Operators of small laboratory and teaching cells need a two-finger servo-electric parallel gripper for light robot arms. It handles vials, jars and small instruments, up to six times a minute, in ordinary room air. The operators run and repair the machines themselves, so a fitter must be able to change a damaged finger at the bench.

A part must not fall when the supply fails, and a fitter must then be able to free it with a hand tool. The cell controller needs to know the grip force. It also needs to know the opening at switch-on without moving the fingers, because a part may already be held.

The arm's bracket bolts against one flat side of the gripper. The arm's cable ends in a four-pole, size 00 push-pull plug that carries the supply and RS485.

The maker is a small precision machine shop that assembles by hand. It can spend at most €5,000 on tooling for this product.

| Need | Target or limit |
|---|---|
| Opening | 0 to at least 60 mm |
| Grip force | 20 N at each finger |
| Payload held by friction | 0.2 kg |
| Full closing time | 1.5 s at most |
| Force reading | within 2 N |
| Length, width fully open, thickness | 165, 125, 28 mm at most |
| Mass | 270 g at most |
| Supply | 24 V DC, 17 W peak |
| Bracket screws | four M2.5, 14 × 43.5 mm apart |
| Environment | IP40 for drive and electronics, 0 to 40 °C |
| Finger change | 20 minutes, hand tools |
| Volume | 800 a year |
| Selling price | €1,400 |

# The design

**What the grip asks for**

With a friction coefficient of 0.2 and a safety factor of four, two pads at 20 N hold 2 × 20 × 0.2 / 4 = 2 N, which is the 0.2 kg payload. The drive has to supply that force at any opening, for about a second at a time, and then hold it without current. The 28 mm thickness limit makes this a flat machine, with everything between two plates.

**Swinging fingers instead of sliding jaws**

Jaws on rails would keep the pads at one height. Opening 60 mm takes 30 mm of travel a side, and with 25 mm carriages that means 110 mm of precision rail lying open to dust. It costs mass and money that the price doesn't allow.

I choose a parallelogram for each finger. Two 42 mm links stand on pivots 10 mm apart across and 2 mm apart in height, and the fingertip repeats that spacing, so the pads stay parallel. The links swing from 32.4° inward to 17.8° outward, which opens the pads 70.6 mm. The price is an arc: the pads stand up to 6.5 mm higher in mid-swing than when shut, and the arm's program must allow for it.

**One pull for both fingers**

Two motors would double the dearest bought parts, so one nut pulls a crosshead down and two couplers turn a lever on each inner link. The 18 mm levers reach from pivots at x = ±30 to the couplers near x = ±12. The couplers never tilt more than 8.7°.

The worst place is shut. There each finger needs 20 × 42 × cos 32.4° = 709 N mm for the grip, 36 for its spring and about 57 for pin friction. The crosshead's effective arm is 15.0 mm, so the pull is 2 × 802 / 15.0 = 107 N. I rate the drive at 110 N, with 140 N allowed briefly.

**Fitting the motor into the stem**

A 13 × 28 mm coreless motor under the screw would add 28 mm to a gripper that is 149 mm long with its links upright. That makes 177 mm, over the limit. So the motor stands beside the screw. In a stem 43 mm wide with 3 mm walls it clears the wall by 0.3 mm and the nut's collar by 0.7 mm.

A single 12.75:1 gear stage from a 12-tooth pinion would need a 153-tooth wheel, 46 mm across at module 0.3. Two stages, 12:34 and 12:54, fit. The 12-tooth pinions are shifted by 0.3 to avoid undercut. Steel pinions run on brass wheels.

The motor gives 6 N mm at 0.33 A. With 0.9 a stage and 0.29 in a 5 × 1 mm screw, the pull is 6 × 12.75 × 0.81 × 0.29 × 2π / 1 = 113 N. The winding makes 0.33² × 31 = 3.4 W for one second in ten. At 11,500 rpm the nut moves 15 mm/s.

**Holding without power, and letting go**

A ball screw would waste less torque, but it would run back and need a brake. The sliding screw's lead angle is 4.2°, and it locks as long as thread friction stays above about 0.063. Strong vibration with fresh grease is the case to test.

To free a part, the fitter pulls a plug from the base and turns a slot in the screw's foot. The thread itself resists with only about 24 N mm at 110 N.

**Measuring force and opening**

Motor current is a poor measure of grip. If thread friction falls from 0.15 to 0.10, screw efficiency rises from 0.29 to 0.38, and the grip with it by almost a third. A load washer between the screw's upper thrust bearing and the drive frame reads the pull after that loss. Friction in the fingers, about 8%, and at the crosshead's guides comes later. The washer reads both fingers together.

The thrust bearings have a static rating of 830 N against 140 N. A wave washer preloads them, so no shims are needed.

A wiper on the nut runs on a potentiometer track on the board and gives the opening at switch-on. A motor encoder would have to find its zero by moving.

**Keeping play out of the pads**

The finger pivots have 0.03 mm of play. Shut, four pivots shifted 0.015 mm each over a 7.4 mm arm can tilt a pad by up to 0.5°, before any flexing. The grip faces are therefore toed in 0.8°. A torsion spring on each inner link keeps the drive on its gripping flanks. A push of about 1 N on an empty pad can still run through the play.

If only one finger meets the part, 140 N acts 12 mm off centre. Two acetal shoes, 18 mm long, run in ways cut in both plates and take that moment together with the guide and the nut. Only 1.3 mm of each shoe lies in its way, so the pressure at its ends has still to be worked out.

**Links, pivots and plates**

Links and fingertips are 7075-T6. With the whole 140 N on one finger, the inner link carries 140 × 18 / 42 = 60 N across its upper end, and bending where the spring narrows it gives at most 60 × 37.5 / (10 × 6² / 6) = 38 MPa, where the alloy yields at about 500. The rest of its strength is for collisions. At rated grip in mid-pad, the outer link carries up to 20 × 17.3 / 7.4 = 47 N along its length.

Hardened or grooved 3 mm steel pins turn in flanged acetal bushes that need no oil. The flanges also serve as thrust washers.

An acetal guide around the push tube closes the stem below the open linkage. It is 29.9 mm wide and grows about 0.05 mm more than the housing over 20 K, so it gets 0.1 mm of play.

**Making 800 a year without moulds**

A casting die for the housing would exceed the €5,000 tooling limit. Housing and cover are milled from 6061-T6 and anodised. Corners of 2.7 mm in the deep stem pocket let a 5 mm cutter sweep round. Bushes, nut and screw are turned, the gears hobbed, and the bronze couplers cut by laser and reamed. The inner link has a spring hub and post on both flanks, so one part number serves both fingers.

**Wiring**

All sensors sit in the body, so no wire flexes in a finger. The socket is screwed into the bracket side, 20 mm up. Its four leads, the motor's two and the load washer's cable end in plugs with four, two and five poles, which can't be swapped.

**Assembly and repair**

Gears, bearings and screw are stacked upside down in the drive frame and closed with a cap. The unit goes in from the front, where the frame's tongue, in a pocket of the rear plate, lines it up with the ways, and two screws through the base hold it. The links follow, then the cover, and the fingertips last.

For repair, six cover screws and one coupler screw free a finger, and no pin has to be driven out. With both fingers out and the plugs pulled, two base screws release the drive.

**Check against the brief**

- **Opening:** met, 70.6 mm against 60.
- **Grip:** to be tested. By calculation 113 N is available against 107 N needed, before friction at the crosshead's guides. The margin is thin and depends on thread friction. The 140 N peak is meant for breaking a grip loose; before it can serve as the reserve, the winding's heating at 0.42 A and 5.5 W has to be worked out.
- **Payload:** 0.2 kg is met at the assumed friction if the grip test confirms 20 N.
- **Closing time:** met by calculation, 15.2 mm at 15 mm/s is 1.0 s, which leaves 0.5 s of the 1.5 s for ramps.
- **Holding and hand release:** met by calculation; vibration to be tested.
- **Force reading within 2 N:** not shown. Finger friction alone is 1.6 N at 20 N, so the calibration must correct for it over the whole opening; what scatter remains is to be tested.
- **Opening at switch-on:** met by the potentiometer.
- **Size:** met, 149 mm long at mid-swing (limit 165), 113 mm wide fully open (125), 24.6 mm thick over the screw heads (28).
- **Mass:** met on the budget of 231 g against 270; to be weighed.
- **Supply:** met in running, as the motor's 0.53 A limit takes 12.7 W and the electronics 0.2 W of the 17 W; the switch-on surge is to be tested.
- **Bracket and plug:** the screw pattern is met, the plug is open. It enters on the same side, and the buyer has yet to say whether the bracket has an opening for it. The bracket threads pass the cover threads with only 0.5 mm of metal between them, the price of the narrow stem. If that wall gives way in a tightening test, the cover screws must move.
- **IP40 and temperature:** to be tested. The stem is closed; the linkage above it is open.
- **Finger change:** to be timed.
- **Price:** not costed, which must be done before release. One motor, one inner link for both sides and no moulds serve it.
- **Volume and tooling:** milling, turning and hobbing suit 800 a year and need no die. Fixtures, hobs and taps have yet to be added up against the €5,000.

design.py (build123d, millimetres) builds the pieces and their assembly, and ends with product, the parts list, where each made piece names the folder of its shop programs. Its other words: bodies: what moves as one, the first standing still; joins: how the copies of a body hold; joints: a tree, each at 0 in the pose drawn; flexible: thin and springy; stops: copies that meet at the end of a range; loops: pins that close a linkage; couples: gears, screws, belts and cables; springs: their two ends; cables: drawn only; order: each copy with the way it comes from, and how far; show: about six seconds of the product at work; stands: false if it is held, hung or bolted down; mounted: what a wall, door or bench holds; bends: pressed aside as the other moves; part_of: the larger machine; yearly: how many are made in a year; spec: the ratings, loads, sizes and flows of such a product; drives: what moves each axis; tools: tool points with their payload. Part 1 of 2:

FILE: design.py
"""Servo electric parallel gripper.

A coreless motor turns a self-locking lead screw through two spur stages. The nut pulls a crosshead down,
two couplers turn the levers of the inner links, and the outer links keep the pads parallel.
The crosshead runs in ways in both plates, and a spring on each finger takes up the play of the drive.
"""
import math

from build123d import *


# Body
STEM_W, BODY_T, PLATE_T = 43, 24, 2.5
SHOULDER_W, CROWN_Z, CROWN_W = 90, 97, 20
BASE_R, LOBE_R, BLEND_R = 3, 8, 18
LOBE_Z = (78, 81)
EDGE = 0.4
WALL_T, WALL_TOP, WALL_TOP_R = 3, 55.5, 3.5
CROWN_BLOCK = (21, 6, 1.5)  # width, height, corner
COVER_SCREWS = [(side * x, z) for x, z in ((18, 3), (18, 52.5), (8, 94)) for side in (-1, 1)]
COVER_SINK_D, COVER_SINK = 5, 0.8
MOUNT_HOLES = [(y, z) for z in (6, 49.5) for y in (-7, 7)]
SOCKET_D, SOCKET_Z = 7, 20
BACK_Y, FACE_Y = BODY_T / 2 - PLATE_T, BODY_T / 2
ROOM_X = STEM_W / 2 - WALL_T

# Room in the stem
FLOOR_T, BOSS_X, POCKET_R = 2.5, 15, 2.7
LOW_BOSS_Z, HIGH_BOSS_Z = 9, (47.5, 49.5)  # left, right
REST_Y, REST_X, REST_H = 8, 13, 5  # four rests for the board
BASE_SCREW_X, BASE_HOLE_D, BASE_SINK_D, BASE_SINK = 7.3, 2.9, 5.2, 1.5
RELEASE_D, RELEASE_SINK_D, RELEASE_SINK = 4, 6.5, 0.8
COVER_DOWELS, COVER_DOWEL_L, COVER_DOWEL_RISE = [(0, 94), (18, 6.7)], 6, 1.5

# Ways and pockets in the inner faces of cover and rear plate
WAY_DEPTH, WAY_Z, WAY_R, GUIDE_WAY_L = 1.4, (56, 90.7), 2.1, 26
PILOT_W, PILOT_Z = 8, (12, 23)  # the drive frame's tongue, and its pocket
PLATE_POCKET, PLATE_POCKET_R = 1.3, 3.5
REAR_POCKET = (24, 25, 47.5)  # width, from, to
STEM_POCKET, SHOULDER_POCKET = (28, 5, 47.5), [(5, 56), (14, 56), (25, 72), (25, 87), (5, 91)]

# Fingers
PIVOT_A, PIVOT_B = (30, 81), (40, 79)
PIVOTS = [(side * x, z) for side in (1, -1) for x, z in (PIVOT_A, PIVOT_B)]
PIVOT_HOLE_D, PIN_D = 6, 3
LINK_L, LINK_W, EYE_D, BASE_EYE_D, EYE_BLEND_R = 42, 17.5, 7.5, 8.5, 6
INNER_T, OUTER_T = 6, 5
FORK_W, FORK_R, INNER_FORK, OUTER_FORK = 12.5, 1.6, 9, 6.3
WINDOW_Z, WINDOW_R = (5.2, 32.2), 1.1
SLOT_W, SLOT_Z = 3, (8.5, 29)
PAD_T, PAD_Z, PAD_R = 7.5, (8.5, 26), 2.5
NECK_W, NECK_T, NECK_R, HEEL_Z, HEEL_L, ARCH_R = 11.4, 6, 5, -7, 2.5, 3.2
THROAT_R = 1.1  # under the pad, where the neck meets it
GROOVES, GROOVE_PITCH, GROOVE_DEPTH = 9, 2, 0.4
TOE_IN = 0.8  # of the grip face, about its tip; play and spring of the pivots splay it 0.6 under full grip
LEAN = 15.2  # of the links, outward from upright: the pads stand 67 apart
FOOT = (PIVOT_B[0] - PIVOT_A[0], PIVOT_B[1] - PIVOT_A[1])

# Fits
PRESS, BRONZE_PRESS, SOFT_PRESS = 0.02, 0.03, 0.05  # interference of a knurled shaft, of bronze and of acetal
KNURL, GROOVE_GRIP = 0.05, 0.015  # what a knurled and a grooved pin keep over their hole
SLIP, PIN_PLAY, RUN, BOND, END_PLAY = 0.02, 0.03, 0.04, 0.05, 0.1  # clearances
SOFT_RUN = 0.1  # the clearance of milled acetal, which holds its size less well than metal and grows more when warm
LEAD_IN = 0.3  # the chamfer at a seat's mouth

# Bushes: bore, outside, length, flange, flange thickness. Each flange is trapped by what turns against it
BUSH_BORE = PIN_D + PIN_PLAY + SOFT_PRESS  # acetal closes by its interference, which leaves 0.03 on the pin
BASE_BUSH = (BUSH_BORE, PIVOT_HOLE_D, 1.5, 7.5, 0.6)
TIP_BUSH = (BUSH_BORE, 4, 3, 6.5, 0.45)
IDLER_BUSH = (2, 3.5, 2.5, 4.5, 0.4)
SCREW_BUSH = (5.05, 6.5, 2, 7.5, 0.6)  # closes to 0.04 on the journal, which is free to slide
FLANGE_LEAD = 0.25
BASE_PIN_L, TIP_PIN_L, TIP_KNURL_L, COUPLER_KNURL_L = 22, 16, 1.5, 2.5

# Levers, couplers and crosshead
LEVER_L, LEVER_RISE, LEVER_W, LEVER_T, LEVER_ROOT_R, LEVER_FORK = 18, 6.5, 10, 6, 3.2, 5
COUPLER_L, COUPLER_W, COUPLER_T, COUPLER_PIN_D = 12, 5.5, 3, 2.5
COUPLER_GAP, COUPLER_EYE_D = COUPLER_T + 0.4, COUPLER_PIN_D + PIN_PLAY
CROSS_X, CROSS_W, CROSS_H, CROSS_FORK_X, CROSS_PIN_L = 12, 13, 7, 8.3, 18
TOWER_W, TOWER_TOP, TOWER_R, TOWER_HOLE, KEYWAY = 9, 12, 3.1, (4, 8), 2  # the hole: diameter, height
SHOE_W, SHOE_Z, SHOE_R = 6, (-4.5, 13.5), 1.6
SHOE_Y = (CROSS_W / 2 - KEYWAY, BACK_Y + WAY_DEPTH - END_PLAY)
COUPLER_SHOULDER_L, COUPLER_THREAD_L = 10, 3

# Finger springs. Each opens its finger with 19 to 36 N mm, twice the moment of the finger's weight or more
WIRE_D, COIL_R, COIL_PITCH, COIL_Y, SPRING_FREE = 0.7, 4.3, 0.75, 8.9, 60  # wound up so many degrees
SPRING_HUB_D, SPRING_ROOM_D, SPRING_LEGS = 7.2, 11.2, (7.5, 11.5)
POST_D, POST_X, LEVER_POST_R = 3, 6, 12  # one leg bears on a post of the rear plate, the other on a post of the lever
POST_OFFSET = COIL_R + (WIRE_D + POST_D) / 2
SPRING_POSTS = [(side * (PIVOT_A[0] - POST_X), PIVOT_A[1] - POST_OFFSET) for side in (1, -1)]

# Push nut and its guide
SCREW_D, SCREW_LEAD, NUT_THREAD_L = 5, 1, 8
COLLAR_D, COLLAR_L, TUBE_D, TUBE_FLATS, TUBE_BORE, SPIGOT_D = 9.6, 6, 8, 7.2, 5.2, 7
NUT_PIN_Z, WIPER_SEAT_W, WIPER_SEAT_Y, WIPER_SEAT_Z = 33, 3, 3.5, 3.3
GUIDE_Z, GUIDE_H, GUIDE_TONGUE_W = 49.5, 4.5, 16

# Gears: teeth, profile shift
MODULE, PRESSURE_ANGLE, BACKLASH = 0.3, 20, 0.02
MOTOR_PINION, IDLER_WHEEL, IDLER_PINION, SCREW_GEAR = (12, 0.3), (34, -0.3), (12, 0.3), (54, -0.3)
MOTOR_PINION_Z, IDLER_WHEEL_Z, IDLER_PINION_Z, SCREW_GEAR_Z = (12.3, 14.9), (12.6, 14.6), (9, 12.6), (9.3, 12.3)
IDLER_SEAT_D, IDLER_NECK_D = 2.6, 2.8

# Lead screw, thrust bearings and force cell. Gripping pulls the screw's collar against the upper bearing and the cell.
# A wave washer under the lower bearing preloads both; opening against a load sets that bearing down on the bush's flange.
# Two bushes centre the screw, and the seat washers have 0.1 of radial play, so that the whole pull reaches the cell.
THRUST_D, THRUST_H, THRUST_WASHER = 10, 4, 1.2  # F5-10M: C 950 N and C0 830 N, against 140 N at peak
CELL_D, CELL_H, CELL_BORE, CELL_ANGLE = 9, 3, 6, -120
WAVE_D, WAVE_T, WAVES, PRELOAD_GAP = (7.7, 9.8), 0.15, 3, 0.2
JOURNAL_D, GEAR_SEAT_D, SEAT_FLAT, SCREW_COLLAR_D = SCREW_D - SLIP, 6, 2.6, 8
SCREW_FOOT, THREAD_Z, SCREW_TOP, CENTRE_HOLE, RELEASE_SLOT = 3.2, 26.5, 51.5, 1.3, (0.6, 0.8)
LOWER_THRUST_Z, UPPER_THRUST_Z = SCREW_GEAR_Z[0] - THRUST_H, 15.1
CELL_Z, WAVE_Z = UPPER_THRUST_Z + THRUST_H, LOWER_THRUST_Z - PRELOAD_GAP - SCREW_BUSH[4]

# Drive frame and gear cap
CAP_T, CAP_X, FRAME_Y = 4, 12.3, (-9.3, 6.8)
LEG_Z, DECK_Z, DECK_TOP, BOSS_TOP = FLOOR_T + CAP_T, 15.3, 19.5, CELL_Z + CELL_H + SCREW_BUSH[2] + 0.2
DECK_X, FRAME_BOSS_D, CELL_SLOT_W, CELL_SLOT_L, GEAR_ROOM_D = 18.2, 12, 3, 6.3, 17.4
DECK_STEPS = [(-6.5, 18.2), (-9.5, 16.3)]  # x, top: under the socket's contacts, and under its shell
LEG_X, FRONT_LEG_Y = 5, -5.6
CAP_SCREWS = [(-9.7, -5.8), (-9.7, 4.4), (7.2, -7.2)]
DOWELS, DOWEL_D, DOWEL_L, DOWEL_DEPTH = [(-10.5, 0), (10.5, -7.4)], 2, 8, 4.2
SINK_D, SINK = 3.3, 1.7  # for the head of an M1.6 cap screw

# Motor
MOTOR_AT, MOTOR_D, MOTOR_L, MOTOR_PILOT_D, MOTOR_SHAFT_D, MOTOR_FLAT = (11.7, -2.7), 13, 28, 5.5, 1.5, 0.55
MOTOR_BOLT_R, MOTOR_BOLT_ANGLE = 5, -30
MOTOR_LUGS = [(-2, -4.2), (-2, -2.6)]

# Board and what sits on it
BOARD_W, BOARD_H, BOARD_T, BOARD_R, BOARD_Z = 36, 27, 0.8, 2.5, 33.5
BOARD_HOLES = [(-15.5, 11), (15.5, -11)]
HEADERS = {"supply": (4, (-12.5, -4.5)), "cell": (5, (-12, 2.5)), "motor": (2, (-8, 9.5))}  # JST SH: poles, place
HEADER_H, PLUG_H = 4.25, 6.3
SENSOR_SIZE, SENSOR_AT = (6, 21, 0.6), (0, 2.2)
CARRIER_Y, WIPER_T, WIPER_PRESS = 5.2, 0.1, 0.2
SOCKET_THREAD_L, SOCKET_SHELL_L, SOCKET_L, SOCKET_PINS = 2.8, 11.3, 13.7, 1.5

CLEAR = {1.6: 1.8, 2: 2.2, 2.5: 2.7}  # ISO 273 fine
CORE = {1.6: 1.25, 2: 1.6, 2.5: 2.05}
# Blind threads: size, thread depth, drilled depth
COVER_THREAD, MOUNT_THREAD = (2.5, 5.5, 6.5), (2.5, 4, 5)
BOARD_THREAD, LEG_THREAD = (1.6, 2.25, 2.8), (1.6, 4.5, 5.5)
UP = (Align.CENTER, Align.CENTER, Align.MIN)
DOWN = (Align.CENTER, Align.CENTER, Align.MAX)


def polar(radius, angle, centre=(0, 0)):
    return centre[0] + radius * math.cos(math.radians(angle)), centre[1] + radius * math.sin(math.radians(angle))


def bearing_to(start, end):
    return math.degrees(math.atan2(end[1] - start[1], end[0] - start[0]))


def corner_angle(a, b, opposite):
    return math.degrees(math.acos((a * a + b * b - opposite * opposite) / (2 * a * b)))


def lever_end(lean):
    return polar(LEVER_L, 180 - LEVER_RISE - lean, PIVOT_A)


def crosshead_z(lean):
    x, z = lever_end(lean)
    return z - math.sqrt(COUPLER_L**2 - (x - CROSS_X) ** 2)


def coupler_tilt(lean):
    return math.degrees(math.asin((lever_end(lean)[0] - CROSS_X) / COUPLER_L))


def lean_at(z):
    """The links' lean when the crosshead's pins stand at z."""
    pin = (CROSS_X, z)
    return (corner_angle(LEVER_L, math.dist(PIVOT_A, pin), COUPLER_L) - bearing_to(PIVOT_A, pin)) % 360 - 180 - LEVER_RISE


def tip_d(gear):
    return MODULE * (gear[0] + 2 + 2 * gear[1])


FIRST_CENTRES = MODULE * (MOTOR_PINION[0] + IDLER_WHEEL[0]) / 2
SECOND_CENTRES = MODULE * (IDLER_PINION[0] + SCREW_GEAR[0]) / 2
IDLER_ANGLE = bearing_to((0, 0), MOTOR_AT) + corner_angle(SECOND_CENTRES, math.hypot(*MOTOR_AT), FIRST_CENTRES)
IDLER_AT = polar(SECOND_CENTRES, IDLER_ANGLE)
MOTOR_BOLTS = [polar(MOTOR_BOLT_R, MOTOR_BOLT_ANGLE + turn, MOTOR_AT) for turn in (0, 180)]
IDLER_FOOT = LEG_Z - IDLER_BUSH[2]
CROSS_Z = crosshead_z(LEAN)
NUT_Z = CROSS_Z - NUT_PIN_Z
SHUT_LEAN = -math.degrees(math.asin((PIVOT_A[0] - PAD_T) / LINK_L))
STROKE = (crosshead_z(SHUT_LEAN) - CROSS_Z, GUIDE_Z - COLLAR_L - NUT_Z)  # pads meet; collar meets the guide
OPEN_LEAN = lean_at(CROSS_Z + STROKE[1])
PIVOT_C, PIVOT_D = (polar(LINK_L, 90 - LEAN, pivot) for pivot in (PIVOT_A, PIVOT_B))
LEVER_PIN, LEVER_POST = (polar(radius, 180 - LEVER_RISE) for radius in (LEVER_L, LEVER_POST_R))
COIL_ANGLE = 4 * 360 + 270 - LEVER_RISE - LEAN - math.degrees(math.acos(POST_OFFSET / LEVER_POST_R))  # from leg to leg


def across(y):
    """The plane at y that faces the cover, with the product's x and z as its axes."""
    return Plane.XZ.offset(-y)


def rounded(*corners):
    """A polygon whose corners (x, y, radius) are rounded."""
    with BuildSketch() as shape:
        Polygon(*[corner[:2] for corner in corners], align=None)
        for x, y, *radius in corners:
            if radius:
                fillet(shape.vertices().sort_by_distance((x, y, 0))[0], radius[0])
    return shape.sketch


def seat(d, depth):
    """The sizes of a bore with a lead-in at its mouth."""
    return d / 2, d / 2 + LEAD_IN, depth, 90


def tapped(thread):
    """The room of a blind tapped hole that runs down from z = 0."""
    size, depth, drilled = thread
    core = CORE[size] / 2
    with BuildPart() as hole:
        with BuildSketch(Plane.XZ):
            Polygon((0, 0), (0, -drilled - core / math.tan(math.radians(59))), (core, -drilled), (core, -depth),
                    (size / 2, -depth), (size / 2, 0), align=None)
        revolve(axis=Axis.Z)
    return hole.part


def turned(*points):
    """A solid of revolution about z from its half section (diameter, z)."""
    with BuildPart() as solid:
        with BuildSketch(Plane.XZ):
            Polygon(*[(d / 2, z) for d, z in points], align=None)
        revolve(axis=Axis.Z)
    return solid.part


def body_outline():
    """The Y of cover and rear plate."""
    stem, lobe_x = STEM_W / 2, SHOULDER_W / 2 - LOBE_R
    low, high, crown = (lobe_x, LOBE_Z[0]), (lobe_x, LOBE_Z[1]), (CROWN_W / 2, CROWN_Z)
    blend = (stem + BLEND_R, low[1] - math.sqrt((LOBE_R + BLEND_R) ** 2 - (stem + BLEND_R - lobe_x) ** 2))
    armpit = polar(LOBE_R, bearing_to(low, blend), low)
    shoulder = polar(LOBE_R, bearing_to(high, crown) - math.degrees(math.acos(LOBE_R / math.dist(high, crown))), high)
    with BuildSketch() as outline:
        with BuildLine():
            Line((0, 0), (stem - BASE_R, 0))
            RadiusArc((stem - BASE_R, 0), (stem, BASE_R), -BASE_R)
            Line((stem, BASE_R), (stem, blend[1]))
            RadiusArc((stem, blend[1]), armpit, BLEND_R)
            RadiusArc(armpit, (SHOULDER_W / 2, low[1]), -LOBE_R)
            Line((SHOULDER_W / 2, low[1]), (SHOULDER_W / 2, high[1]))
            RadiusArc((SHOULDER_W / 2, high[1]), shoulder, -LOBE_R)
            Polyline(shoulder, crown, (0, CROWN_Z))
            mirror(about=Plane.YZ)
        make_face()
        fillet(outline.vertices().group_by(Axis.Y)[-1].filter_by(lambda v: abs(v.X) > 1), LOBE_R)
    return outline.sketch


def stem_pocket(left, right):
    """The room between the walls; left and right are its corners above the lower bosses, going up."""
    def side(sign, upper):
        corners = [(BOSS_X, FLOOR_T, POCKET_R), (BOSS_X, LOW_BOSS_Z, 0.5), (ROOM_X, LOW_BOSS_Z, POCKET_R), *upper, (BOSS_X, WALL_TOP + 1)]
        return [(sign * x, *rest) for x, *rest in corners]
    return rounded(*side(1, right), *reversed(side(-1, left)))


def upright(width, start, end, radius):
    """A rounded rectangle on the centre line."""
    with BuildSketch() as shape:
        with Locations((0, (start + end) / 2)):
            RectangleRounded(width, end - start, radius)
    return shape.sketch


def ways():
    """In each plate: the way of the crosshead's shoe, and the groove that backs the guide."""
    with BuildSketch() as grooves:
        add(upright(SHOE_W + SOFT_RUN, *WAY_Z, WAY_R))
        with Locations((0, GUIDE_Z + GUIDE_H / 2)):
            SlotOverall(GUIDE_WAY_L, GUIDE_H + SOFT_RUN)
    return grooves.sketch


def make_housing():
    stem = STEM_W / 2
    necks = [[(ROOM_X, z, POCKET_R), (BOSS_X, z, 0.5)] for z in HIGH_BOSS_Z]
    low_rest, high_rest = BOARD_Z - BOARD_H / 2, BOARD_Z + BOARD_H / 2 - REST_H
    rests = [(ROOM_X, low_rest, POCKET_R), (REST_X, low_rest, 2), (REST_X, low_rest + REST_H, 2), (ROOM_X, low_rest + REST_H, POCKET_R),
             (ROOM_X, high_rest, POCKET_R), (REST_X, high_rest, 2), (REST_X, high_rest + REST_H - 1, 2), (BOSS_X, GUIDE_Z - 1, POCKET_R)]
    with BuildPart() as housing:
        extrude(across(FACE_Y) * body_outline(), PLATE_T, dir=(0, -1, 0))
        chamfer(housing.faces().sort_by(Axis.Y)[-1].edges(), EDGE)
        for recess, depth in ((ways(), WAY_DEPTH), (upright(PILOT_W + RUN, *PILOT_Z, WAY_R), WAY_DEPTH), (upright(*REAR_POCKET, PLATE_POCKET_R), PLATE_POCKET)):
            extrude(across(BACK_Y) * recess, depth, dir=(0, 1, 0), mode=Mode.SUBTRACT)
        with Locations(across(BACK_Y)), Locations(*SPRING_POSTS):
            Cylinder(POST_D / 2, BACK_Y - REST_Y, align=UP)
        walls = rounded((-stem, 0, BASE_R), (stem, 0, BASE_R), (stem, WALL_TOP, WALL_TOP_R), (-stem, WALL_TOP, WALL_TOP_R))
        extrude(across(BACK_Y) * walls, 2 * BACK_Y, dir=(0, -1, 0))
        with BuildSketch(across(BACK_Y)):
            with Locations((0, CROWN_Z - CROWN_BLOCK[1] / 2)):
                RectangleRounded(*CROWN_BLOCK)
        extrude(amount=2 * BACK_Y)
        for floor, room in ((BACK_Y, stem_pocket(rests, rests)), (REST_Y, stem_pocket(*necks))):
            extrude(across(floor) * room, BODY_T, dir=(0, -1, 0), mode=Mode.SUBTRACT)
        with Locations(across(BACK_Y)), Locations(*PIVOTS):
            CounterSinkHole(*seat(PIVOT_HOLE_D, PLATE_T))
        with Locations(across(-BACK_Y)):
            with Locations(*COVER_SCREWS):
                add(tapped(COVER_THREAD), mode=Mode.SUBTRACT)
            with Locations(*COVER_DOWELS):
                CounterSinkHole(*seat(DOWEL_D, COVER_DOWEL_L - COVER_DOWEL_RISE + 0.6))
        with Locations(across(REST_Y)), Locations(*[(x, BOARD_Z + z) for x, z in BOARD_HOLES]):
            add(tapped(BOARD_THREAD), mode=Mode.SUBTRACT)
        with Locations(*[Plane((-stem, y, z), z_dir=(-1, 0, 0)) for y, z in MOUNT_HOLES]):
            add(tapped(MOUNT_THREAD), mode=Mode.SUBTRACT)
        with Locations(Plane((-stem, 0, SOCKET_Z), z_dir=(-1, 0, 0))):
            Hole(SOCKET_D / 2, WALL_T)
        # Screws of the drive, and the plugged way to the lead screw's slot
        with Locations(Plane.XY.reverse()):
            CounterBoreHole(RELEASE_D / 2, RELEASE_SINK_D / 2, RELEASE_SINK, FLOOR_T)
            with GridLocations(2 * BASE_SCREW_X, 0, 2, 1):
                CounterBoreHole(BASE_HOLE_D / 2, BASE_SINK_D / 2, BASE_SINK, FLOOR_T)
    return housing.part


def cover_pockets():
    with BuildSketch() as pockets:
        add(upright(*STEM_POCKET, PLATE_POCKET_R))
        mirror(rounded(*[(x, y, PLATE_POCKET_R) for x, y in SHOULDER_POCKET]), Plane.YZ)
        mirror(about=Plane.YZ)
    return pockets.sketch


def make_cover():
    with BuildPart() as cover:
        extrude(body_outline(), PLATE_T, dir=(0, 0, 1))
        chamfer(cover.faces().sort_by(Axis.Z)[-1].edges(), EDGE)
        extrude(cover_pockets(), PLATE_POCKET, dir=(0, 0, 1), mode=Mode.SUBTRACT)
        extrude(ways(), WAY_DEPTH, dir=(0, 0, 1), mode=Mode.SUBTRACT)
        with Locations(*[Plane((x, y, 0), z_dir=(0, 0, -1)) for x, y in PIVOTS]):
            CounterSinkHole(*seat(PIVOT_HOLE_D, PLATE_T))
        with Locations(*[Plane((x, y, 0), z_dir=(0, 0, -1)) for x, y in COVER_DOWELS]):
            CounterSinkHole(*seat(DOWEL_D + SLIP, COVER_DOWEL_RISE + 0.3))
        with Locations(Plane.XY.offset(PLATE_T)), Locations(*COVER_SCREWS):
            CounterBoreHole(CLEAR[2.5] / 2, COVER_SINK_D / 2, COVER_SINK, PLATE_T)
    return cover.part


def link_outline(thickness):
    """A shank that blends into an eye at each end."""
    with BuildSketch() as outline:
        Rectangle(thickness, LINK_L, align=(Align.CENTER, Align.MIN))
        Circle(BASE_EYE_D / 2)
        with Locations((0, LINK_L)):
            Circle(EYE_D / 2)
        fillet(outline.vertices().filter_by(lambda v: abs(abs(v.X) - thickness / 2) < 0.01), EYE_BLEND_R)
    return outline.sketch


def lever_outline():
    """The inner link's lever, with its root on the shank."""
    root = LEVER_T + LEVER_ROOT_R
    with BuildSketch() as outline:
        with Locations((LEVER_PIN[0] / 2, LEVER_PIN[1] / 2)):
            SlotCenterToCenter(LEVER_L, LEVER_T, rotation=-LEVER_RISE)
        Rectangle(INNER_T, root, align=(Align.CENTER, Align.MIN))
        fillet(outline.vertices().sort_by_distance((-INNER_T / 2, LEVER_T / 2, 0))[0], LEVER_ROOT_R)
        Circle(BASE_EYE_D / 2)
        fillet(outline.vertices().sort_by_distance((-BASE_EYE_D / 2, -LEVER_T / 2, 0))[0], LEVER_ROOT_R)
    return outline.sketch


def fork(depth):
    """The gap between a link's ears, across y and z."""
    return rounded((-FORK_W / 2, LINK_L - depth, FORK_R), (FORK_W / 2, LINK_L - depth, FORK_R), (FORK_W / 2, LINK_L + EYE_D), (-FORK_W / 2, LINK_L + EYE_D))


def make_inner_link():
    with BuildPart() as link:
        extrude(Plane.XZ * link_outline(INNER_T), LINK_W / 2, both=True)
        extrude(Plane.XZ * lever_outline(), LEVER_W / 2, both=True)
        extrude(Plane.YZ * fork(INNER_FORK), EYE_D, both=True, mode=Mode.SUBTRACT)
        with BuildSketch(Plane.YZ):
            with Locations((0, sum(SLOT_Z) / 2)):
                SlotOverall(SLOT_Z[1] - SLOT_Z[0], SLOT_W, rotation=90)
        extrude(amount=EYE_D, both=True, mode=Mode.SUBTRACT)
        # A hub and a post for the spring, on both sides so that one link serves both fingers
        for side in (-1, 1):
            with BuildSketch(Plane((0, side * LEVER_W / 2, 0), z_dir=(0, side, 0))):
                Circle(SPRING_ROOM_D / 2)
                Circle(SPRING_HUB_D / 2, mode=Mode.SUBTRACT)
            extrude(amount=LINK_W, mode=Mode.SUBTRACT)
        with Locations(Plane.XZ), Locations(LEVER_POST):
            Cylinder(POST_D / 2, LINK_W)
        with Locations((LEVER_PIN[0], 0, LEVER_PIN[1])):
            Box(2 * LEVER_FORK, COUPLER_GAP, 2 * LEVER_T, rotation=(0, LEVER_RISE, 0), mode=Mode.SUBTRACT)
        with Locations(across(-LINK_W / 2)), Locations((0, 0), (0, LINK_L)):
            CounterSinkHole(*seat(PIN_D, LINK_W))
        with Locations(across(-LEVER_W / 2)), Locations(LEVER_PIN):
            CounterSinkHole(*seat(COUPLER_PIN_D, LEVER_W))
    return link.part


def make_outer_link():
    with BuildPart() as link:
        extrude(Plane.XZ * link_outline(OUTER_T), LINK_W / 2, both=True)
        extrude(Plane.YZ * fork(OUTER_FORK), EYE_D, both=True, mode=Mode.SUBTRACT)
        with BuildSketch(Plane.YZ):
            with Locations((0, sum(WINDOW_Z) / 2)):
                RectangleRounded(FORK_W, WINDOW_Z[1] - WINDOW_Z[0], WINDOW_R)
        extrude(amount=EYE_D, both=True, mode=Mode.SUBTRACT)
        with Locations(across(-LINK_W / 2)), Locations((0, 0), (0, LINK_L)):
            CounterSinkHole(*seat(PIN_D, LINK_W))
    return link.part


def grip_face(z):
    """The point of the fingertip's grip face at that height."""
    return (PAD_Z[1] - z) * math.tan(math.radians(TOE_IN)) - PAD_T, z


def make_fingertip():
    """The origin is the inner pivot; the grip face looks toward -x."""
    eye, nape = EYE_D / 2, (NECK_T - PAD_T, PAD_Z[0] - THROAT_R)
    throat = (nape[0] + NECK_R, nape[1])
    slope = bearing_to(FOOT, throat) - math.degrees(math.acos((eye + NECK_R) / math.dist(FOOT, throat)))
    sole = bearing_to((0, 0), FOOT) - 90
    toe_top, toe_bottom, instep, arch = polar(eye, slope, FOOT), polar(eye, sole, FOOT), polar(-NECK_R, slope, throat), polar(eye, sole)
    with BuildPart() as tip:
        with BuildSketch(Plane.XZ) as side:
            with BuildLine():
                Polyline((nape[0] + THROAT_R, PAD_Z[0]), grip_face(PAD_Z[0]), grip_face(HEEL_Z), (HEEL_L - PAD_T, HEEL_Z), arch, toe_bottom)
                ThreePointArc(toe_bottom, polar(eye, 0, FOOT), toe_top)
                Line(toe_top, instep)
                RadiusArc(instep, nape, NECK_R)
                RadiusArc(nape, (nape[0] + THROAT_R, PAD_Z[0]), THROAT_R)
            make_face()
            fillet(side.vertices().sort_by_distance((*arch, 0))[0], ARCH_R)
        extrude(amount=NECK_W / 2, both=True)
        pad = rounded(grip_face(PAD_Z[0]), (0, PAD_Z[0]), (0, PAD_Z[1], PAD_R), grip_face(PAD_Z[1]))
        extrude(Plane.XZ * pad, LINK_W / 2, both=True)
        with BuildSketch(Plane.XY.rotated((0, -TOE_IN, 0)).move(Pos(-PAD_T, 0, PAD_Z[1]))):
            with GridLocations(0, GROOVE_PITCH, 1, GROOVES):
                RegularPolygon(GROOVE_DEPTH, 4)
        extrude(amount=LINK_L, both=True, mode=Mode.SUBTRACT)
        with Locations(*[Plane((x, side * NECK_W / 2, z), z_dir=(0, side, 0)) for x, z in ((0, 0), FOOT) for side in (-1, 1)]):
            CounterSinkHole(*seat(TIP_BUSH[1], NECK_W))
    return tip.part


def bush_profile(sizes, press):
    """The outside of a flanged bush, from its nose to the flange's face; the flange bears on z = 0, and its rim leads into a fork."""
    _, outside, length, flange, flange_t = sizes
    return [(outside + press - LEAD_IN, -length), (outside + press, -length + LEAD_IN), (outside + press, 0),
            (flange, 0), (flange, flange_t - FLANGE_LEAD), (flange - 2 * FLANGE_LEAD, flange_t)]


def bush(sizes, press):
    profile = bush_profile(sizes, press)
    with BuildPart() as part:
        add(turned((0, profile[0][1]), *profile, (0, profile[-1][1])))
        with Locations((0, 0, sizes[4])):
            CounterSinkHole(*seat(sizes[0], sizes[2] + sizes[4]))
    return part.part


def make_base_bush():
    return bush(BASE_BUSH, SOFT_PRESS)


def make_tip_bush():
    return bush(TIP_BUSH, SOFT_PRESS)


def make_idler_bush():
    return bush(IDLER_BUSH, BRONZE_PRESS)


def make_screw_bush():
    return bush(SCREW_BUSH, BRONZE_PRESS)


def spring_points():
    """The spring's tips, and between them the ends of its coil, which starts on +x and rises along z."""
    start, end = Vector(COIL_R, 0, 0), Vector(*polar(COIL_R, COIL_ANGLE), COIL_PITCH * COIL_ANGLE / 360)
    return start - Vector(0, SPRING_LEGS[0]), start, end, end + Vector(*polar(SPRING_LEGS[1], COIL_ANGLE + 90))


def make_right_spring():
    foot, start, end, tip = spring_points()
    with BuildPart() as spring:
        with BuildLine() as path:
            Line(foot, start)
            Helix(COIL_PITCH, end.Z, COIL_R)
            Line(end, tip)
        with BuildSketch(Plane(foot, z_dir=start - foot)):
            Circle(WIRE_D / 2)
        sweep(path=path.wire())
    return spring.part


def make_left_spring():
    with BuildPart() as spring:
        mirror(make_right_spring(), Plane.XZ)
    return spring.part


def make_coupler():
    with BuildPart() as coupler:
        with BuildSketch():
            SlotCenterToCenter(COUPLER_L, COUPLER_W, rotation=90)
        extrude(amount=COUPLER_T / 2, both=True)
        with Locations((0, 0, COUPLER_T / 2)), GridLocations(0, COUPLER_L, 1, 2):
            CounterSinkHole(*seat(COUPLER_EYE_D, COUPLER_T))
    return coupler.part


def crosshead_fork():
    """The gap for a coupler, flared at its mouth; it opens toward +x."""
    half, tip = COUPLER_GAP / 2, CROSS_X + CROSS_H / 2
    side = [(CROSS_FORK_X - half, half, 1.3), (tip - 1, half), (tip + 1, half + 0.8), (tip + CROSS_H, half + 0.8)]
    return rounded(*[(x, -y, *r) for x, y, *r in side], *reversed(side))


def crosshead_outline():
    with BuildSketch() as outline:
        SlotCenterToCenter(2 * CROSS_X, CROSS_H)
        add(rounded((-TOWER_W / 2, 0), (TOWER_W / 2, 0), (TOWER_W / 2, TOWER_TOP, 1), (-TOWER_W / 2, TOWER_TOP, 1)))
        fillet([outline.vertices().sort_by_distance((side * TOWER_W / 2, CROSS_H / 2, 0))[0] for side in (-1, 1)], TOWER_R)
    return outline.sketch


def make_crosshead():
    """Two forks, and a tower with a keyway for each shoe; its blind bore caps the push tube."""
    with BuildPart() as crosshead:
        extrude(Plane.XZ * crosshead_outline(), CROSS_W / 2, both=True)
        with GridLocations(0, CROSS_W, 1, 2):
            Box(SHOE_W - SOFT_PRESS, 2 * KEYWAY, 3 * TOWER_TOP, mode=Mode.SUBTRACT)
        with Locations(across(-CROSS_W / 2)), GridLocations(2 * CROSS_X, 0, 2, 1):
            CounterSinkHole(*seat(COUPLER_PIN_D + SLIP / 2, COUPLER_SHOULDER_L))
            Hole(2 / 2)  # M2
        with Locations(across(-SHOE_Y[0])):
            CounterSinkHole(*seat(COUPLER_PIN_D, CROSS_W))
            with Locations((0, TOWER_HOLE[1])):
                Hole(TOWER_HOLE[0] / 2)
        for turn in (0, 180):
            extrude(Rot(0, 0, turn) * crosshead_fork(), TOWER_TOP, both=True, mode=Mode.SUBTRACT)
        with Locations(Plane((0, 0, -CROSS_H / 2), z_dir=(0, 0, -1))):
            CounterSinkHole(*seat(SPIGOT_D, CROSS_H))
    return crosshead.part


def make_shoe():
    """Pressed onto the cross pin, which is the origin, and tight in the crosshead's keyway; the sliding end is up."""
    with BuildPart() as shoe:
        extrude(upright(SHOE_W, *SHOE_Z, SHOE_R), SHOE_Y[1] - SHOE_Y[0])
        chamfer(shoe.faces().filter_by(Axis.Z).edges(), LEAD_IN)
        with Locations(Plane.XY.reverse()):
            CounterSinkHole(*seat(COUPLER_PIN_D, SHOE_Y[1]))
    return shoe.part


NUT_SHOULDER, NUT_L = NUT_PIN_Z - CROSS_H / 2 - 0.2, NUT_PIN_Z + CROSS_H / 2
NUT_PROFILE = [(COLLAR_D, 0), (COLLAR_D, COLLAR_L), (TUBE_D, COLLAR_L), (TUBE_D, NUT_SHOULDER - 1), (SPIGOT_D - SLIP, NUT_SHOULDER),
               (SPIGOT_D - SLIP, NUT_L - LEAD_IN), (SPIGOT_D - SLIP - 2 * LEAD_IN, NUT_L)]


def make_push_nut():
    """Nut and push tube in one; the keyway in the collar takes the wiper's carrier."""
    with BuildPart() as nut:
        add(turned((SCREW_D, 0), *NUT_PROFILE, (TUBE_BORE, NUT_L), (TUBE_BORE, NUT_THREAD_L), (SCREW_D, NUT_THREAD_L)))
        with BuildSketch(across(WIPER_SEAT_Y)):
            SlotCenterToCenter(2 * WIPER_SEAT_Z, WIPER_SEAT_W, rotation=90)
        extrude(amount=-COLLAR_D, mode=Mode.SUBTRACT)
        with Locations((0, 0, COLLAR_L)), GridLocations(0, TUBE_FLATS + TUBE_D, 1, 2):
            Box(TUBE_D, TUBE_D, NUT_L, align=UP, mode=Mode.SUBTRACT)
        with Locations(Plane.XZ), Locations((0, NUT_PIN_Z)):
            Hole(COUPLER_PIN_D / 2)
    return nut.part


def make_guide():
    """Guides the push tube and shuts the stem. Its tongues lie in grooves of both plates, which take the push of the opening stop."""
    half, edge, tongue = BOSS_X - SOFT_RUN / 2, BACK_Y - END_PLAY, BACK_Y + WAY_DEPTH - END_PLAY
    quarter = [(half, edge, 1), (GUIDE_TONGUE_W / 2 + tongue - edge, edge, 2.2), (GUIDE_TONGUE_W / 2, tongue, 1)]
    rear = [*quarter, *[(-x, y, r) for x, y, r in reversed(quarter)]]
    with BuildPart() as guide:
        with BuildSketch():
            add(rounded(*rear, *[(-x, -y, r) for x, y, r in rear]))
        extrude(amount=GUIDE_H)
        with BuildSketch():
            Circle((TUBE_D + SOFT_RUN) / 2)
            Rectangle(2 * TUBE_D, TUBE_FLATS + END_PLAY, mode=Mode.INTERSECT)
        extrude(amount=GUIDE_H, mode=Mode.SUBTRACT)
        low, high = guide.faces().filter_by(Axis.Z).sort_by(Axis.Z)
        chamfer(low.edges() + high.outer_wire().edges(), LEAD_IN)
    return guide.part


GEAR_SEAT_Z = SCREW_GEAR_Z[0] + 0.2
SCREW_PROFILE = [(d, z - SCREW_FOOT) for d, z in [
    (JOURNAL_D - 2 * LEAD_IN, SCREW_FOOT), (JOURNAL_D, SCREW_FOOT + LEAD_IN), (JOURNAL_D, GEAR_SEAT_Z - LEAD_IN), (GEAR_SEAT_D, GEAR_SEAT_Z + LEAD_IN),
    (GEAR_SEAT_D, SCREW_GEAR_Z[1]), (SCREW_COLLAR_D, SCREW_GEAR_Z[1]), (SCREW_COLLAR_D, UPPER_THRUST_Z), (JOURNAL_D, UPPER_THRUST_Z),
    (JOURNAL_D, SCREW_TOP - 0.7), (JOURNAL_D - 1.4, SCREW_TOP)]]


def make_lead_screw():
    """A 5 x 1 thread that runs out above the upper journal, a thrust collar, and the gear's flat. The bar comes tempered to 30 HRC."""
    with BuildPart() as screw:
        top = SCREW_TOP - SCREW_FOOT
        add(turned((0, 0), *SCREW_PROFILE, (2 * CENTRE_HOLE * math.tan(math.radians(30)), top), (0, top - CENTRE_HOLE)))
        with Locations((0, -SEAT_FLAT - 1, 0)):
            Box(GEAR_SEAT_D, 2, SCREW_GEAR_Z[1] - SCREW_FOOT, align=UP, mode=Mode.SUBTRACT)
        Box(GEAR_SEAT_D, *RELEASE_SLOT, align=UP, mode=Mode.SUBTRACT)
    return screw.part


def gear_outline(gear):
    """Involute teeth, one of them on +x."""
    teeth, shift = gear
    angle = math.radians(PRESSURE_ANGLE)
    pitch, tip = MODULE * teeth / 2, tip_d(gear) / 2
    base, root = pitch * math.cos(angle), tip - 2.25 * MODULE
    half_tooth = (MODULE * (math.pi / 2 + 2 * shift * math.tan(angle)) - BACKLASH) / (2 * pitch) + math.tan(angle) - angle

    def flank(radius, side):
        roll = math.acos(min(base / radius, 1))
        return polar(radius, side * math.degrees(half_tooth - math.tan(roll) + roll))

    start = max(base, root - 0.05)
    radii = [start + (tip - start) * (k / 4) ** 1.5 for k in range(5)]
    with BuildSketch() as tooth:
        with BuildLine():
            Spline(*[flank(r, -1) for r in radii])
            ThreePointArc(flank(tip, -1), (tip, 0), flank(tip, 1))
            Spline(*[flank(r, 1) for r in radii])
            Polyline(flank(start, 1), flank(root - 0.1, 1), flank(root - 0.1, -1), flank(start, -1))
        make_face()
    with BuildSketch() as outline:
        Circle(root)
        with PolarLocations(0, teeth):
            add(tooth.sketch)
    return outline.sketch


def flatted(d, flat):
    """A circle with a flat toward -y, so far from its centre."""
    with BuildSketch() as section:
        Circle(d / 2)
        with Locations((0, -flat - 1)):
            Rectangle(d, 2, mode=Mode.SUBTRACT)
    return section.sketch


SCREW_GEAR_BORE, MOTOR_PINION_BORE = (GEAR_SEAT_D + SLIP, SEAT_FLAT + SLIP), (MOTOR_SHAFT_D + SLIP, MOTOR_FLAT + SLIP)


def keyed_gear(gear, span, bore):
    width = span[1] - span[0]
    with BuildPart() as part:
        extrude(gear_outline(gear), width, dir=(0, 0, 1))
        extrude(flatted(*bore), width, dir=(0, 0, 1), mode=Mode.SUBTRACT)
        with Locations((0, 0, width)):
            CounterSinkHole(bore[1] - SLIP, bore[0] / 2 + LEAD_IN, 1, 90)
    return part.part


def make_screw_gear():
    return keyed_gear(SCREW_GEAR, SCREW_GEAR_Z, SCREW_GEAR_BORE)


def make_motor_pinion():
    """Slid by hand up to the end of the shaft's flat, and bonded with retaining compound."""
    return keyed_gear(MOTOR_PINION, MOTOR_PINION_Z, MOTOR_PINION_BORE)


def make_idler_wheel():
    width = IDLER_WHEEL_Z[1] - IDLER_WHEEL_Z[0]
    with BuildPart() as wheel:
        extrude(gear_outline(IDLER_WHEEL), width, dir=(0, 0, 1))
        with Locations((0, 0, width)):
            CounterSinkHole(*seat(IDLER_SEAT_D, width))
    return wheel.part


IDLER_JOURNAL, IDLER_TOP = IDLER_BUSH[0] - RUN, DECK_Z + IDLER_BUSH[2]
IDLER_SHOULDERS = (LEG_Z + IDLER_BUSH[4] + END_PLAY, DECK_Z - IDLER_BUSH[4] - END_PLAY)
IDLER_PROFILE = [(d, z - IDLER_FOOT) for d, z in [
    (IDLER_JOURNAL - 0.4, IDLER_FOOT), (IDLER_JOURNAL, IDLER_FOOT + 0.2), (IDLER_JOURNAL, IDLER_SHOULDERS[0]), (IDLER_NECK_D, IDLER_SHOULDERS[0]),
    (IDLER_NECK_D, IDLER_PINION_Z[0]), (IDLER_NECK_D, IDLER_PINION_Z[1]), (IDLER_SEAT_D + PRESS, IDLER_PINION_Z[1]),
    (IDLER_SEAT_D + PRESS, IDLER_SHOULDERS[1] - 0.2), (IDLER_SEAT_D - 0.1, IDLER_SHOULDERS[1]), (IDLER_JOURNAL, IDLER_SHOULDERS[1]),
    (IDLER_JOURNAL, IDLER_TOP - 0.2), (IDLER_JOURNAL - 0.4, IDLER_TOP)]]


def make_idler_pinion():
    """Pinion and axle in one; the wheel is pressed on its knurled seat, against the teeth."""
    with BuildPart() as pinion:
        add(turned((0, 0), *IDLER_PROFILE, (0, IDLER_TOP - IDLER_FOOT)))
        extrude(Plane.XY.offset(IDLER_PINION_Z[0] - IDLER_FOOT) * gear_outline(IDLER_PINION), IDLER_PINION_Z[1] - IDLER_PINION_Z[0], dir=(0, 0, 1))
    return pinion.part


def deck_outline():
    """Its tongue bottoms in the rear plate's pocket, and so puts the lead screw in line with the crosshead's ways."""
    (front, rear), half, end = FRAME_Y, PILOT_W / 2, BACK_Y + WAY_DEPTH
    tongue = [(half, rear, POCKET_R - 0.1), (half, end - LEAD_IN), (half - LEAD_IN, end)]
    return rounded((-CAP_X, front, 1), (DECK_X, front, 1), (DECK_X, rear, 1), *tongue, *[(-x, *rest) for x, *rest in reversed(tongue)], (-CAP_X, rear, 1))


def frame_boss():
    with BuildSketch() as boss:
        Circle(FRAME_BOSS_D / 2)
        with Locations(MOTOR_AT):
            Circle(MOTOR_D / 2 + END_PLAY, mode=Mode.SUBTRACT)
    return boss.sketch


def make_drive_frame():
    """Deck for the motor, boss for the upper thrust bearing, the force cell and a bush, and two legs; z = 0 is under the legs."""
    (front, rear), deck, deck_top, top = FRAME_Y, DECK_Z - LEG_Z, DECK_TOP - LEG_Z, BOSS_TOP - LEG_Z
    under_deck = Plane((0, 0, deck), x_dir=(1, 0, 0), z_dir=(0, 0, -1))
    with BuildPart() as frame:
        with BuildSketch():
            add(rounded((-CAP_X, front, 1), (-LEG_X, front), (-LEG_X, rear), (-CAP_X, rear, 1)))
            add(rounded((LEG_X, front), (CAP_X, front), (CAP_X, FRONT_LEG_Y, 1), (LEG_X, FRONT_LEG_Y)))
            Circle(GEAR_ROOM_D / 2, mode=Mode.SUBTRACT)
        extrude(amount=deck)
        extrude(Plane.XY.offset(deck) * deck_outline(), deck_top - deck)
        extrude(Plane.XY.offset(deck_top) * frame_boss(), top - deck_top)
        for x, z in DECK_STEPS:
            with Locations((x, 0, z - LEG_Z)):
                Box(CAP_X, BODY_T, top, align=(Align.MAX, Align.CENTER, Align.MIN), mode=Mode.SUBTRACT)
        with Locations(under_deck):
            CounterSinkHole(*seat(THRUST_D + END_PLAY, CELL_Z + PRELOAD_GAP - DECK_Z))
            Hole((CELL_D + END_PLAY) / 2, CELL_Z + CELL_H - DECK_Z)
        with Locations((0, 0, top)):
            CounterSinkHole(*seat(SCREW_BUSH[1], top - deck))
        # The cell's lead is threaded through this slot before its contacts go into their plug
        with BuildSketch(Plane.XY.offset(deck)):
            SlotCenterPoint(polar(CELL_SLOT_L / 2, CELL_ANGLE), (0, 0), CELL_SLOT_W)
        extrude(amount=CELL_Z + CELL_H - DECK_Z, mode=Mode.SUBTRACT)
        with Locations((*MOTOR_AT, deck_top)):
            CounterSinkHole(*seat(MOTOR_PILOT_D, deck_top - deck))
        with Locations(Pos(*IDLER_AT) * under_deck.location):
            CounterSinkHole(IDLER_BUSH[1] / 2, IDLER_BUSH[1] / 2 + LEAD_IN / 2, deck_top - deck, 90)
        with Locations(*[Pos(*at) * under_deck.location for at in MOTOR_BOLTS]):
            CounterBoreHole(CLEAR[1.6] / 2, SINK_D / 2, SINK, deck_top - deck)
        with Locations(*[Pos(*at) * Rot(180, 0, 0) for at in CAP_SCREWS]):
            add(tapped(LEG_THREAD), mode=Mode.SUBTRACT)
        with Locations(*[Pos(*at) * Rot(180, 0, 0) for at in DOWELS]):
            CounterSinkHole(*seat(DOWEL_D, DOWEL_DEPTH + 0.6))
    return frame.part


def make_gear_cap():
    front, rear = FRAME_Y
    with BuildPart() as cap:
        extrude(rounded((-CAP_X, front, 1), (CAP_X, front, 1), (CAP_X, rear, 1), (-CAP_X, rear, 1)), CAP_T)
        with Locations((0, 0, WAVE_Z - FLOOR_T)):
            CounterSinkHole(SCREW_BUSH[1] / 2, SCREW_BUSH[1] / 2 + LEAD_IN / 2, CAP_T, 90)
        with Locations((0, 0, CAP_T)):
            CounterSinkHole(*seat(THRUST_D + END_PLAY, LEG_Z - WAVE_Z))
            with Locations(IDLER_AT):
                CounterSinkHole(IDLER_BUSH[1] / 2, IDLER_BUSH[1] / 2 + LEAD_IN / 2, CAP_T, 90)
            with Locations(*DOWELS):
                CounterSinkHole(*seat(DOWEL_D + SLIP, CAP_T))
        with GridLocations(2 * BASE_SCREW_X, 0, 2, 1):
            Hole(2.5 / 2)  # M2.5
        with Locations(*[Pos(*at) * Rot(180, 0, 0) for at in CAP_SCREWS]):
            CounterBoreHole(CLEAR[1.6] / 2, SINK_D / 2, SINK, CAP_T)
    return cap.part


def make_board():
    with BuildPart() as board:
        with BuildSketch():
            RectangleRounded(BOARD_W, BOARD_H, BOARD_R)
            with Locations(*BOARD_HOLES):
                Circle(CLEAR[1.6] / 2, mode=Mode.SUBTRACT)
        extrude(amount=BOARD_T)
    return board.part



def make_motor():
    """The face that is screwed down is z = 0."""
    with BuildPart() as motor:
        Cylinder(MOTOR_D / 2, MOTOR_L, align=UP)
        chamfer(motor.edges().filter_by(GeomType.CIRCLE), LEAD_IN)
        Cylinder(MOTOR_PILOT_D / 2 - 0.01, 1, align=DOWN)
        Hole((MOTOR_SHAFT_D + RUN) / 2, 6)
        with PolarLocations(MOTOR_BOLT_R, 2, MOTOR_BOLT_ANGLE):
            Hole(1.6 / 2, 2.5)
        with Locations(*[(x, y, MOTOR_L) for x, y in MOTOR_LUGS]):
            Box(1.5, 0.8, 1.1, align=UP)
    return motor.part


def make_motor_rotor():
    """The shaft, with a flat as long as the pinion."""
    end, shoulder = (z - DECK_TOP for z in MOTOR_PINION_Z)
    with BuildPart() as shaft:
        add(turned((0, end), (MOTOR_SHAFT_D - 0.4, end), (MOTOR_SHAFT_D, end + 0.2), (MOTOR_SHAFT_D, 6 - RUN), (0, 6 - RUN)))
        with Locations((0, -MOTOR_FLAT - 1, shoulder)):
            Box(MOTOR_SHAFT_D, 2, MOTOR_L, align=DOWN, mode=Mode.SUBTRACT)
    return shaft.part


BALL_CIRCLE = (SCREW_D + THRUST_D) / 2


def make_shaft_washer():
    """Of a thrust ball bearing; its back is z = 0."""
    race = [(BALL_CIRCLE + 1, THRUST_WASHER), (BALL_CIRCLE, THRUST_WASHER - 0.2), (BALL_CIRCLE - 1, THRUST_WASHER)]
    return turned((SCREW_D + 2 * LEAD_IN, 0), (THRUST_D - 0.2, 0), (THRUST_D - 0.2, THRUST_WASHER), *race, (SCREW_D, THRUST_WASHER), (SCREW_D, LEAD_IN))


def make_seat_washer():
    """With its balls and cage, which are drawn as a ring"""
    face, bore = THRUST_H - THRUST_WASHER, SCREW_D + 0.2
    balls = [(BALL_CIRCLE - 1.6, face), (BALL_CIRCLE - 1.6, THRUST_WASHER + 0.4), (BALL_CIRCLE, THRUST_WASHER - 0.2), (BALL_CIRCLE + 1.6, THRUST_WASHER + 0.4), (BALL_CIRCLE + 1.6, face)]
    return turned((bore, THRUST_H), (bore, face), *balls, (THRUST_D, face), (THRUST_D, THRUST_H - 0.2), (THRUST_D - 0.4, THRUST_H))


def make_wave_washer():
    """As it sits, 0.2 lower than when free."""
    inside, outside = WAVE_D
    swing, steps = (LOWER_THRUST_Z - WAVE_Z - WAVE_T) / 2, 4 * WAVES
    with BuildPart() as washer:
        for k in range(steps + 1):
            turn = 180 * k / steps
            with BuildSketch(Plane.XZ.rotated((0, 0, turn))):
                with Locations((inside / 2, swing * (1 - math.cos(math.radians(WAVES * turn))))):
                    Rectangle((outside - inside) / 2, WAVE_T, align=Align.MIN)
        loft(ruled=True)
        mirror(about=Plane.XZ)
    return washer.part


def make_force_cell():
    """A load washer whose raised ring bears over the thrust bearing's balls."""
    inside, outside = BALL_CIRCLE - 0.7, BALL_CIRCLE + 0.7
    return turned((inside, 0), (outside, 0), (outside, 0.3), (CELL_D, 0.3), (CELL_D, CELL_H), (CELL_BORE, CELL_H), (CELL_BORE, 0.3), (inside, 0.3))


def make_position_sensor():
    """A bare track and its collector; the wiper lands on them wherever the nut stands."""
    with BuildPart() as sensor:
        Box(*SENSOR_SIZE, align=UP)
    return sensor.part

def make_wiper_carrier():
    """In the push nut's frame."""
    with BuildPart() as carrier:
        with BuildSketch(across(WIPER_SEAT_Y)):
            with Locations((0, WIPER_SEAT_Z - 0.5)):
                SlotCenterToCenter(1, WIPER_SEAT_W - BOND, rotation=90)
        extrude(amount=WIPER_SEAT_Y - CARRIER_Y)
    return carrier.part


def make_wiper():
    """Two fingers, in the push nut's frame; they are drawn into the track by what presses them."""
    touch = REST_Y - BOARD_T - SENSOR_SIZE[2] + WIPER_PRESS - WIPER_T
    back = [(CARRIER_Y, WIPER_SEAT_Z + 0.9), (CARRIER_Y, WIPER_SEAT_Z - 0.3), (touch, 0), (touch - 0.4, -0.6)]
    with BuildPart() as wiper:
        with BuildSketch(Plane.YZ):
            Polygon(*back, *[(y + WIPER_T, z) for y, z in reversed(back)], align=None)
        extrude(amount=WIPER_SEAT_W / 2 - 0.3, both=True)
        with Locations((0, 0, WIPER_SEAT_Z - 0.3)):
            Box(0.8, BODY_T, COLLAR_L, align=DOWN, mode=Mode.SUBTRACT)
    return wiper.part


def make_socket():
    """Size 00 push-pull, as LEMO EEG.00.304. It is screwed into the wall from inside, and its flange bears on z = 0."""
    mouth, shell = -SOCKET_THREAD_L, SOCKET_SHELL_L - SOCKET_THREAD_L
    with BuildPart() as socket:
        with BuildSketch():
            RegularPolygon(4.5, 6, major_radius=False, rotation=30)
        extrude(amount=2.5)
        Cylinder(3.25, shell, align=UP)
        Cylinder(SOCKET_D / 2, SOCKET_THREAD_L, align=DOWN)
        with Locations((0, 0, shell)), GridLocations(SOCKET_PINS, SOCKET_PINS, 2, 2):
            Cylinder(0.35, SOCKET_L - SOCKET_SHELL_L, align=UP)
        with BuildSketch(Plane.XY.offset(mouth)):
            Circle(2.5)
            with Locations((-2.5, 0)):
                Rectangle(0.7, 1)  # keyway
        extrude(amount=8, mode=Mode.SUBTRACT)
        with Locations((0, 0, 0.5)):
            Cylinder(2.8, 1.5, align=UP, mode=Mode.SUBTRACT)  # latch groove
        with BuildSketch(Plane.XY.offset(mouth + 8)):
            Circle(1.7)
            with GridLocations(SOCKET_PINS, SOCKET_PINS, 2, 2):
                Circle(0.25, mode=Mode.SUBTRACT)
        extrude(amount=-3.5)
    return socket.part


def make_release_plug():
    """Its head bears on z = 0."""
    shank, length = RELEASE_D + 2 * SOFT_PRESS, FLOOR_T - RELEASE_SINK - END_PLAY
    return turned((0, -length), (shank - 2 * LEAD_IN, -length), (shank, LEAD_IN - length), (shank, 0), (RELEASE_SINK_D - 0.7, 0),
                  (RELEASE_SINK_D - 0.7, RELEASE_SINK - END_PLAY), (0, RELEASE_SINK - END_PLAY))


def header(poles):
    with BuildPart() as part:
        Box(poles + 2, 2.9, HEADER_H, align=UP)
        with Locations((0, 0, 1)):
            Box(poles + 1, 2, HEADER_H, align=UP, mode=Mode.SUBTRACT)
            with Locations((0, 1)):
                Box(1, 1, HEADER_H, align=UP, mode=Mode.SUBTRACT)
    return part.part


def plug(poles):
    with BuildPart() as part:
        with Locations((0, 0, 1)):
            Box(poles + 1 + SOFT_PRESS, 2, PLUG_H - 1, align=UP)
            with Locations((0, 1)):
                Box(0.9, 0.9, PLUG_H - 1, align=UP)
        with Locations((0, 0, PLUG_H)):
            Box(poles + 2, 2.8, 1.2, align=DOWN)
    return part.part


def socket_screw(*profile):
    """A screw for a 1.5 key, from its outline (diameter, z), tip first."""
    top = profile[-1][1]
    with BuildPart() as screw:
        add(turned((0, profile[0][1]), *profile, (0, top)))
        with BuildSketch(Plane.XY.offset(top)):
            RegularPolygon(0.75, 6, major_radius=False)
        extrude(amount=-0.4 * top, mode=Mode.SUBTRACT)
    return screw.part


def cap_screw(length):
    """ISO 4762 M1.6."""
    return socket_screw((1.25, -length), (1.6, 0.18 - length), (1.6, 0), (3, 0), (3, 1.44), (2.8, 1.6))


def make_coupler_screw():
    """A shoulder screw with an M2 end."""
    shoulder, tip = -COUPLER_SHOULDER_L, -COUPLER_SHOULDER_L - COUPLER_THREAD_L
    return socket_screw((1.6, tip), (2, tip + 0.2), (2, shoulder), (COUPLER_PIN_D, shoulder), (COUPLER_PIN_D, 0), (4.5, 0), (4.5, 1.8), (4.1, 2))


def button_screw(length):
    """ISO 7380 M2.5, for a 1.5 key."""
    with BuildPart() as screw:
        with BuildSketch(Plane.XZ):
            with BuildLine():
                Polyline((0.95, 1.4), (0, 1.4), (0, -length), (0.95, -length), (1.25, 0.3 - length), (1.25, 0), (2.35, 0), (2.35, 0.2))
                RadiusArc((2.35, 0.2), (0.95, 1.4), -2.4)
            make_face()
        revolve(axis=Axis.Z)
        with BuildSketch(Plane.XY.offset(1.4)):
            RegularPolygon(0.75, 6, major_radius=False, rotation=30)
        extrude(amount=-1, mode=Mode.SUBTRACT)
    return screw.part


def pin(d, length, *middle):
    return turned((0, 0), (0.8 * d, 0), (d, 0.1 * d), *middle, (d, length - 0.1 * d), (0.8 * d, length), (0, length))


def banded_pin(d, length, start, end, rise):
    return pin(d, length, (d, start), (d + rise, start + 0.2), (d + rise, end - 0.1), (d, end - 0.05))


def knurled_pin(d, length, knurl_l):
    # The plain end goes in first, so that the knurl bites in the near ear only; it is drawn as a band
    return banded_pin(d, length, length - knurl_l, length - 0.1 * d, KNURL)


def make_base_pin():
    """As it sits: the flanks of its three grooves, 3.1 across when free, give way in the link's hole."""
    third = BASE_PIN_L / 3
    with BuildPart() as base_pin:
        add(banded_pin(PIN_D, BASE_PIN_L, third, 2 * third, GROOVE_GRIP))
        with BuildSketch(Plane.XY.offset(third)):
            with PolarLocations(PIN_D / 2, 3):
                RegularPolygon(0.2, 4)
        extrude(amount=third, mode=Mode.SUBTRACT)
    return base_pin.part


def make_cross_pin():
    """As it sits in its holes; free, it is 2.8 across."""
    with BuildPart() as cross_pin:
        add(pin(COUPLER_PIN_D + PRESS, CROSS_PIN_L))
        Hole(0.75)
        Box(COUPLER_PIN_D, 0.2, CROSS_PIN_L, align=(Align.MIN, Align.CENTER, Align.MIN), mode=Mode.SUBTRACT)
    return cross_pin.part


# The product

def names(piece, *numbers):
    return [f"{piece}-{n}" for n in numbers]


def made(name, material, finish, **more):
    return {name: {"folder": name.lower().replace(" ", "_"), "material": material, "finish": finish, **more}}


def put(copies, way, travel):
    return {"put": copies if isinstance(copies, list) else [copies], "from": way, "travel": travel}


def hinge(name, on, moves, at, sign, span):
    return {"name": name, "type": "hinge", "on": on, "moves": moves, "at": [sign * at[0], 0, at[1]], "axis": [0, sign, 0], "range": span}


def thread(male, d, pitch, start, end):
    return {"male": male, "d": d, "pitch": pitch, "from": list(start), "to": list(end)}


def lead(d, colour, *points):
    return {"d": d, "finish": f"{colour} plastic", "through": [["frame", list(at), list(way)] for at, way in points]}


def pole(name, number):
    """Where a wire enters its plug."""
    poles, (x, z) = HEADERS[name]
    return (x + number - (poles + 1) / 2, REST_Y - BOARD_T - PLUG_H, BOARD_Z + z)


def supply_lead(number, colour, y, z):
    x, plug_y, plug_z = pole("supply", number)
    start = (SOCKET_L - SOCKET_THREAD_L - ROOM_X - 0.6 - 0.4 * z, y * (SOCKET_PINS + 0.7) / 2, SOCKET_Z + z * SOCKET_PINS / 2)
    return lead(0.7, colour, (start, (0, y, 1.5)), ((x + 3.5, -2.5, SOCKET_Z + 6), (-0.4, -0.3, 1)), ((x, plug_y, plug_z), REAR))


def motor_lead(number, colour):
    (x, plug_y, plug_z), (lug_x, lug_y) = pole("motor", number), MOTOR_LUGS[number - 1]
    y, z = MOTOR_AT[1] + lug_y, DECK_TOP + MOTOR_L + 0.7
    return lead(0.7, colour, ((MOTOR_AT[0] + lug_x - 0.75, y, z), (-1, 0, 0)), ((0, y - 1.4, z - 0.3), (-1, 0, 0)),
                ((x, plug_y - 3, plug_z), (0, 1, 0)), ((x, plug_y, plug_z), (0, 1, 0)))


SIDES = (("right", 1, 1), ("left", -1, 2))
SWING = [SHUT_LEAN - LEAN, OPEN_LEAN - LEAN]
COUPLER_SWING = [coupler_tilt(lean) - coupler_tilt(LEAN) for lean in (-LEVER_RISE, SHUT_LEAN)]  # lever level; pads shut
ABOVE, BELOW, FRONT, REAR = [0, 0, 1], [0, 0, -1], [0, -1, 0], [0, 1, 0]
ANODISED, ACETAL = "black anodised", "black plastic"
MOTOR_TORQUE, GRIP = 6, 20  # N mm at 0.33 A, for the second that a grip takes; N at each pad
REDUCTION = IDLER_WHEEL[0] / MOTOR_PINION[0] * SCREW_GEAR[0] / IDLER_PINION[0]
MOTOR_PULL = MOTOR_TORQUE * REDUCTION * 2 * math.pi / SCREW_LEAD  # at the nut, before the losses of gears and screw
MOTOR = f"coreless DC motor 13 x 28, 24 V 5 W, 12500 rpm, 31 ohm, {MOTOR_TORQUE} mNm, 1.5 shaft with flat"
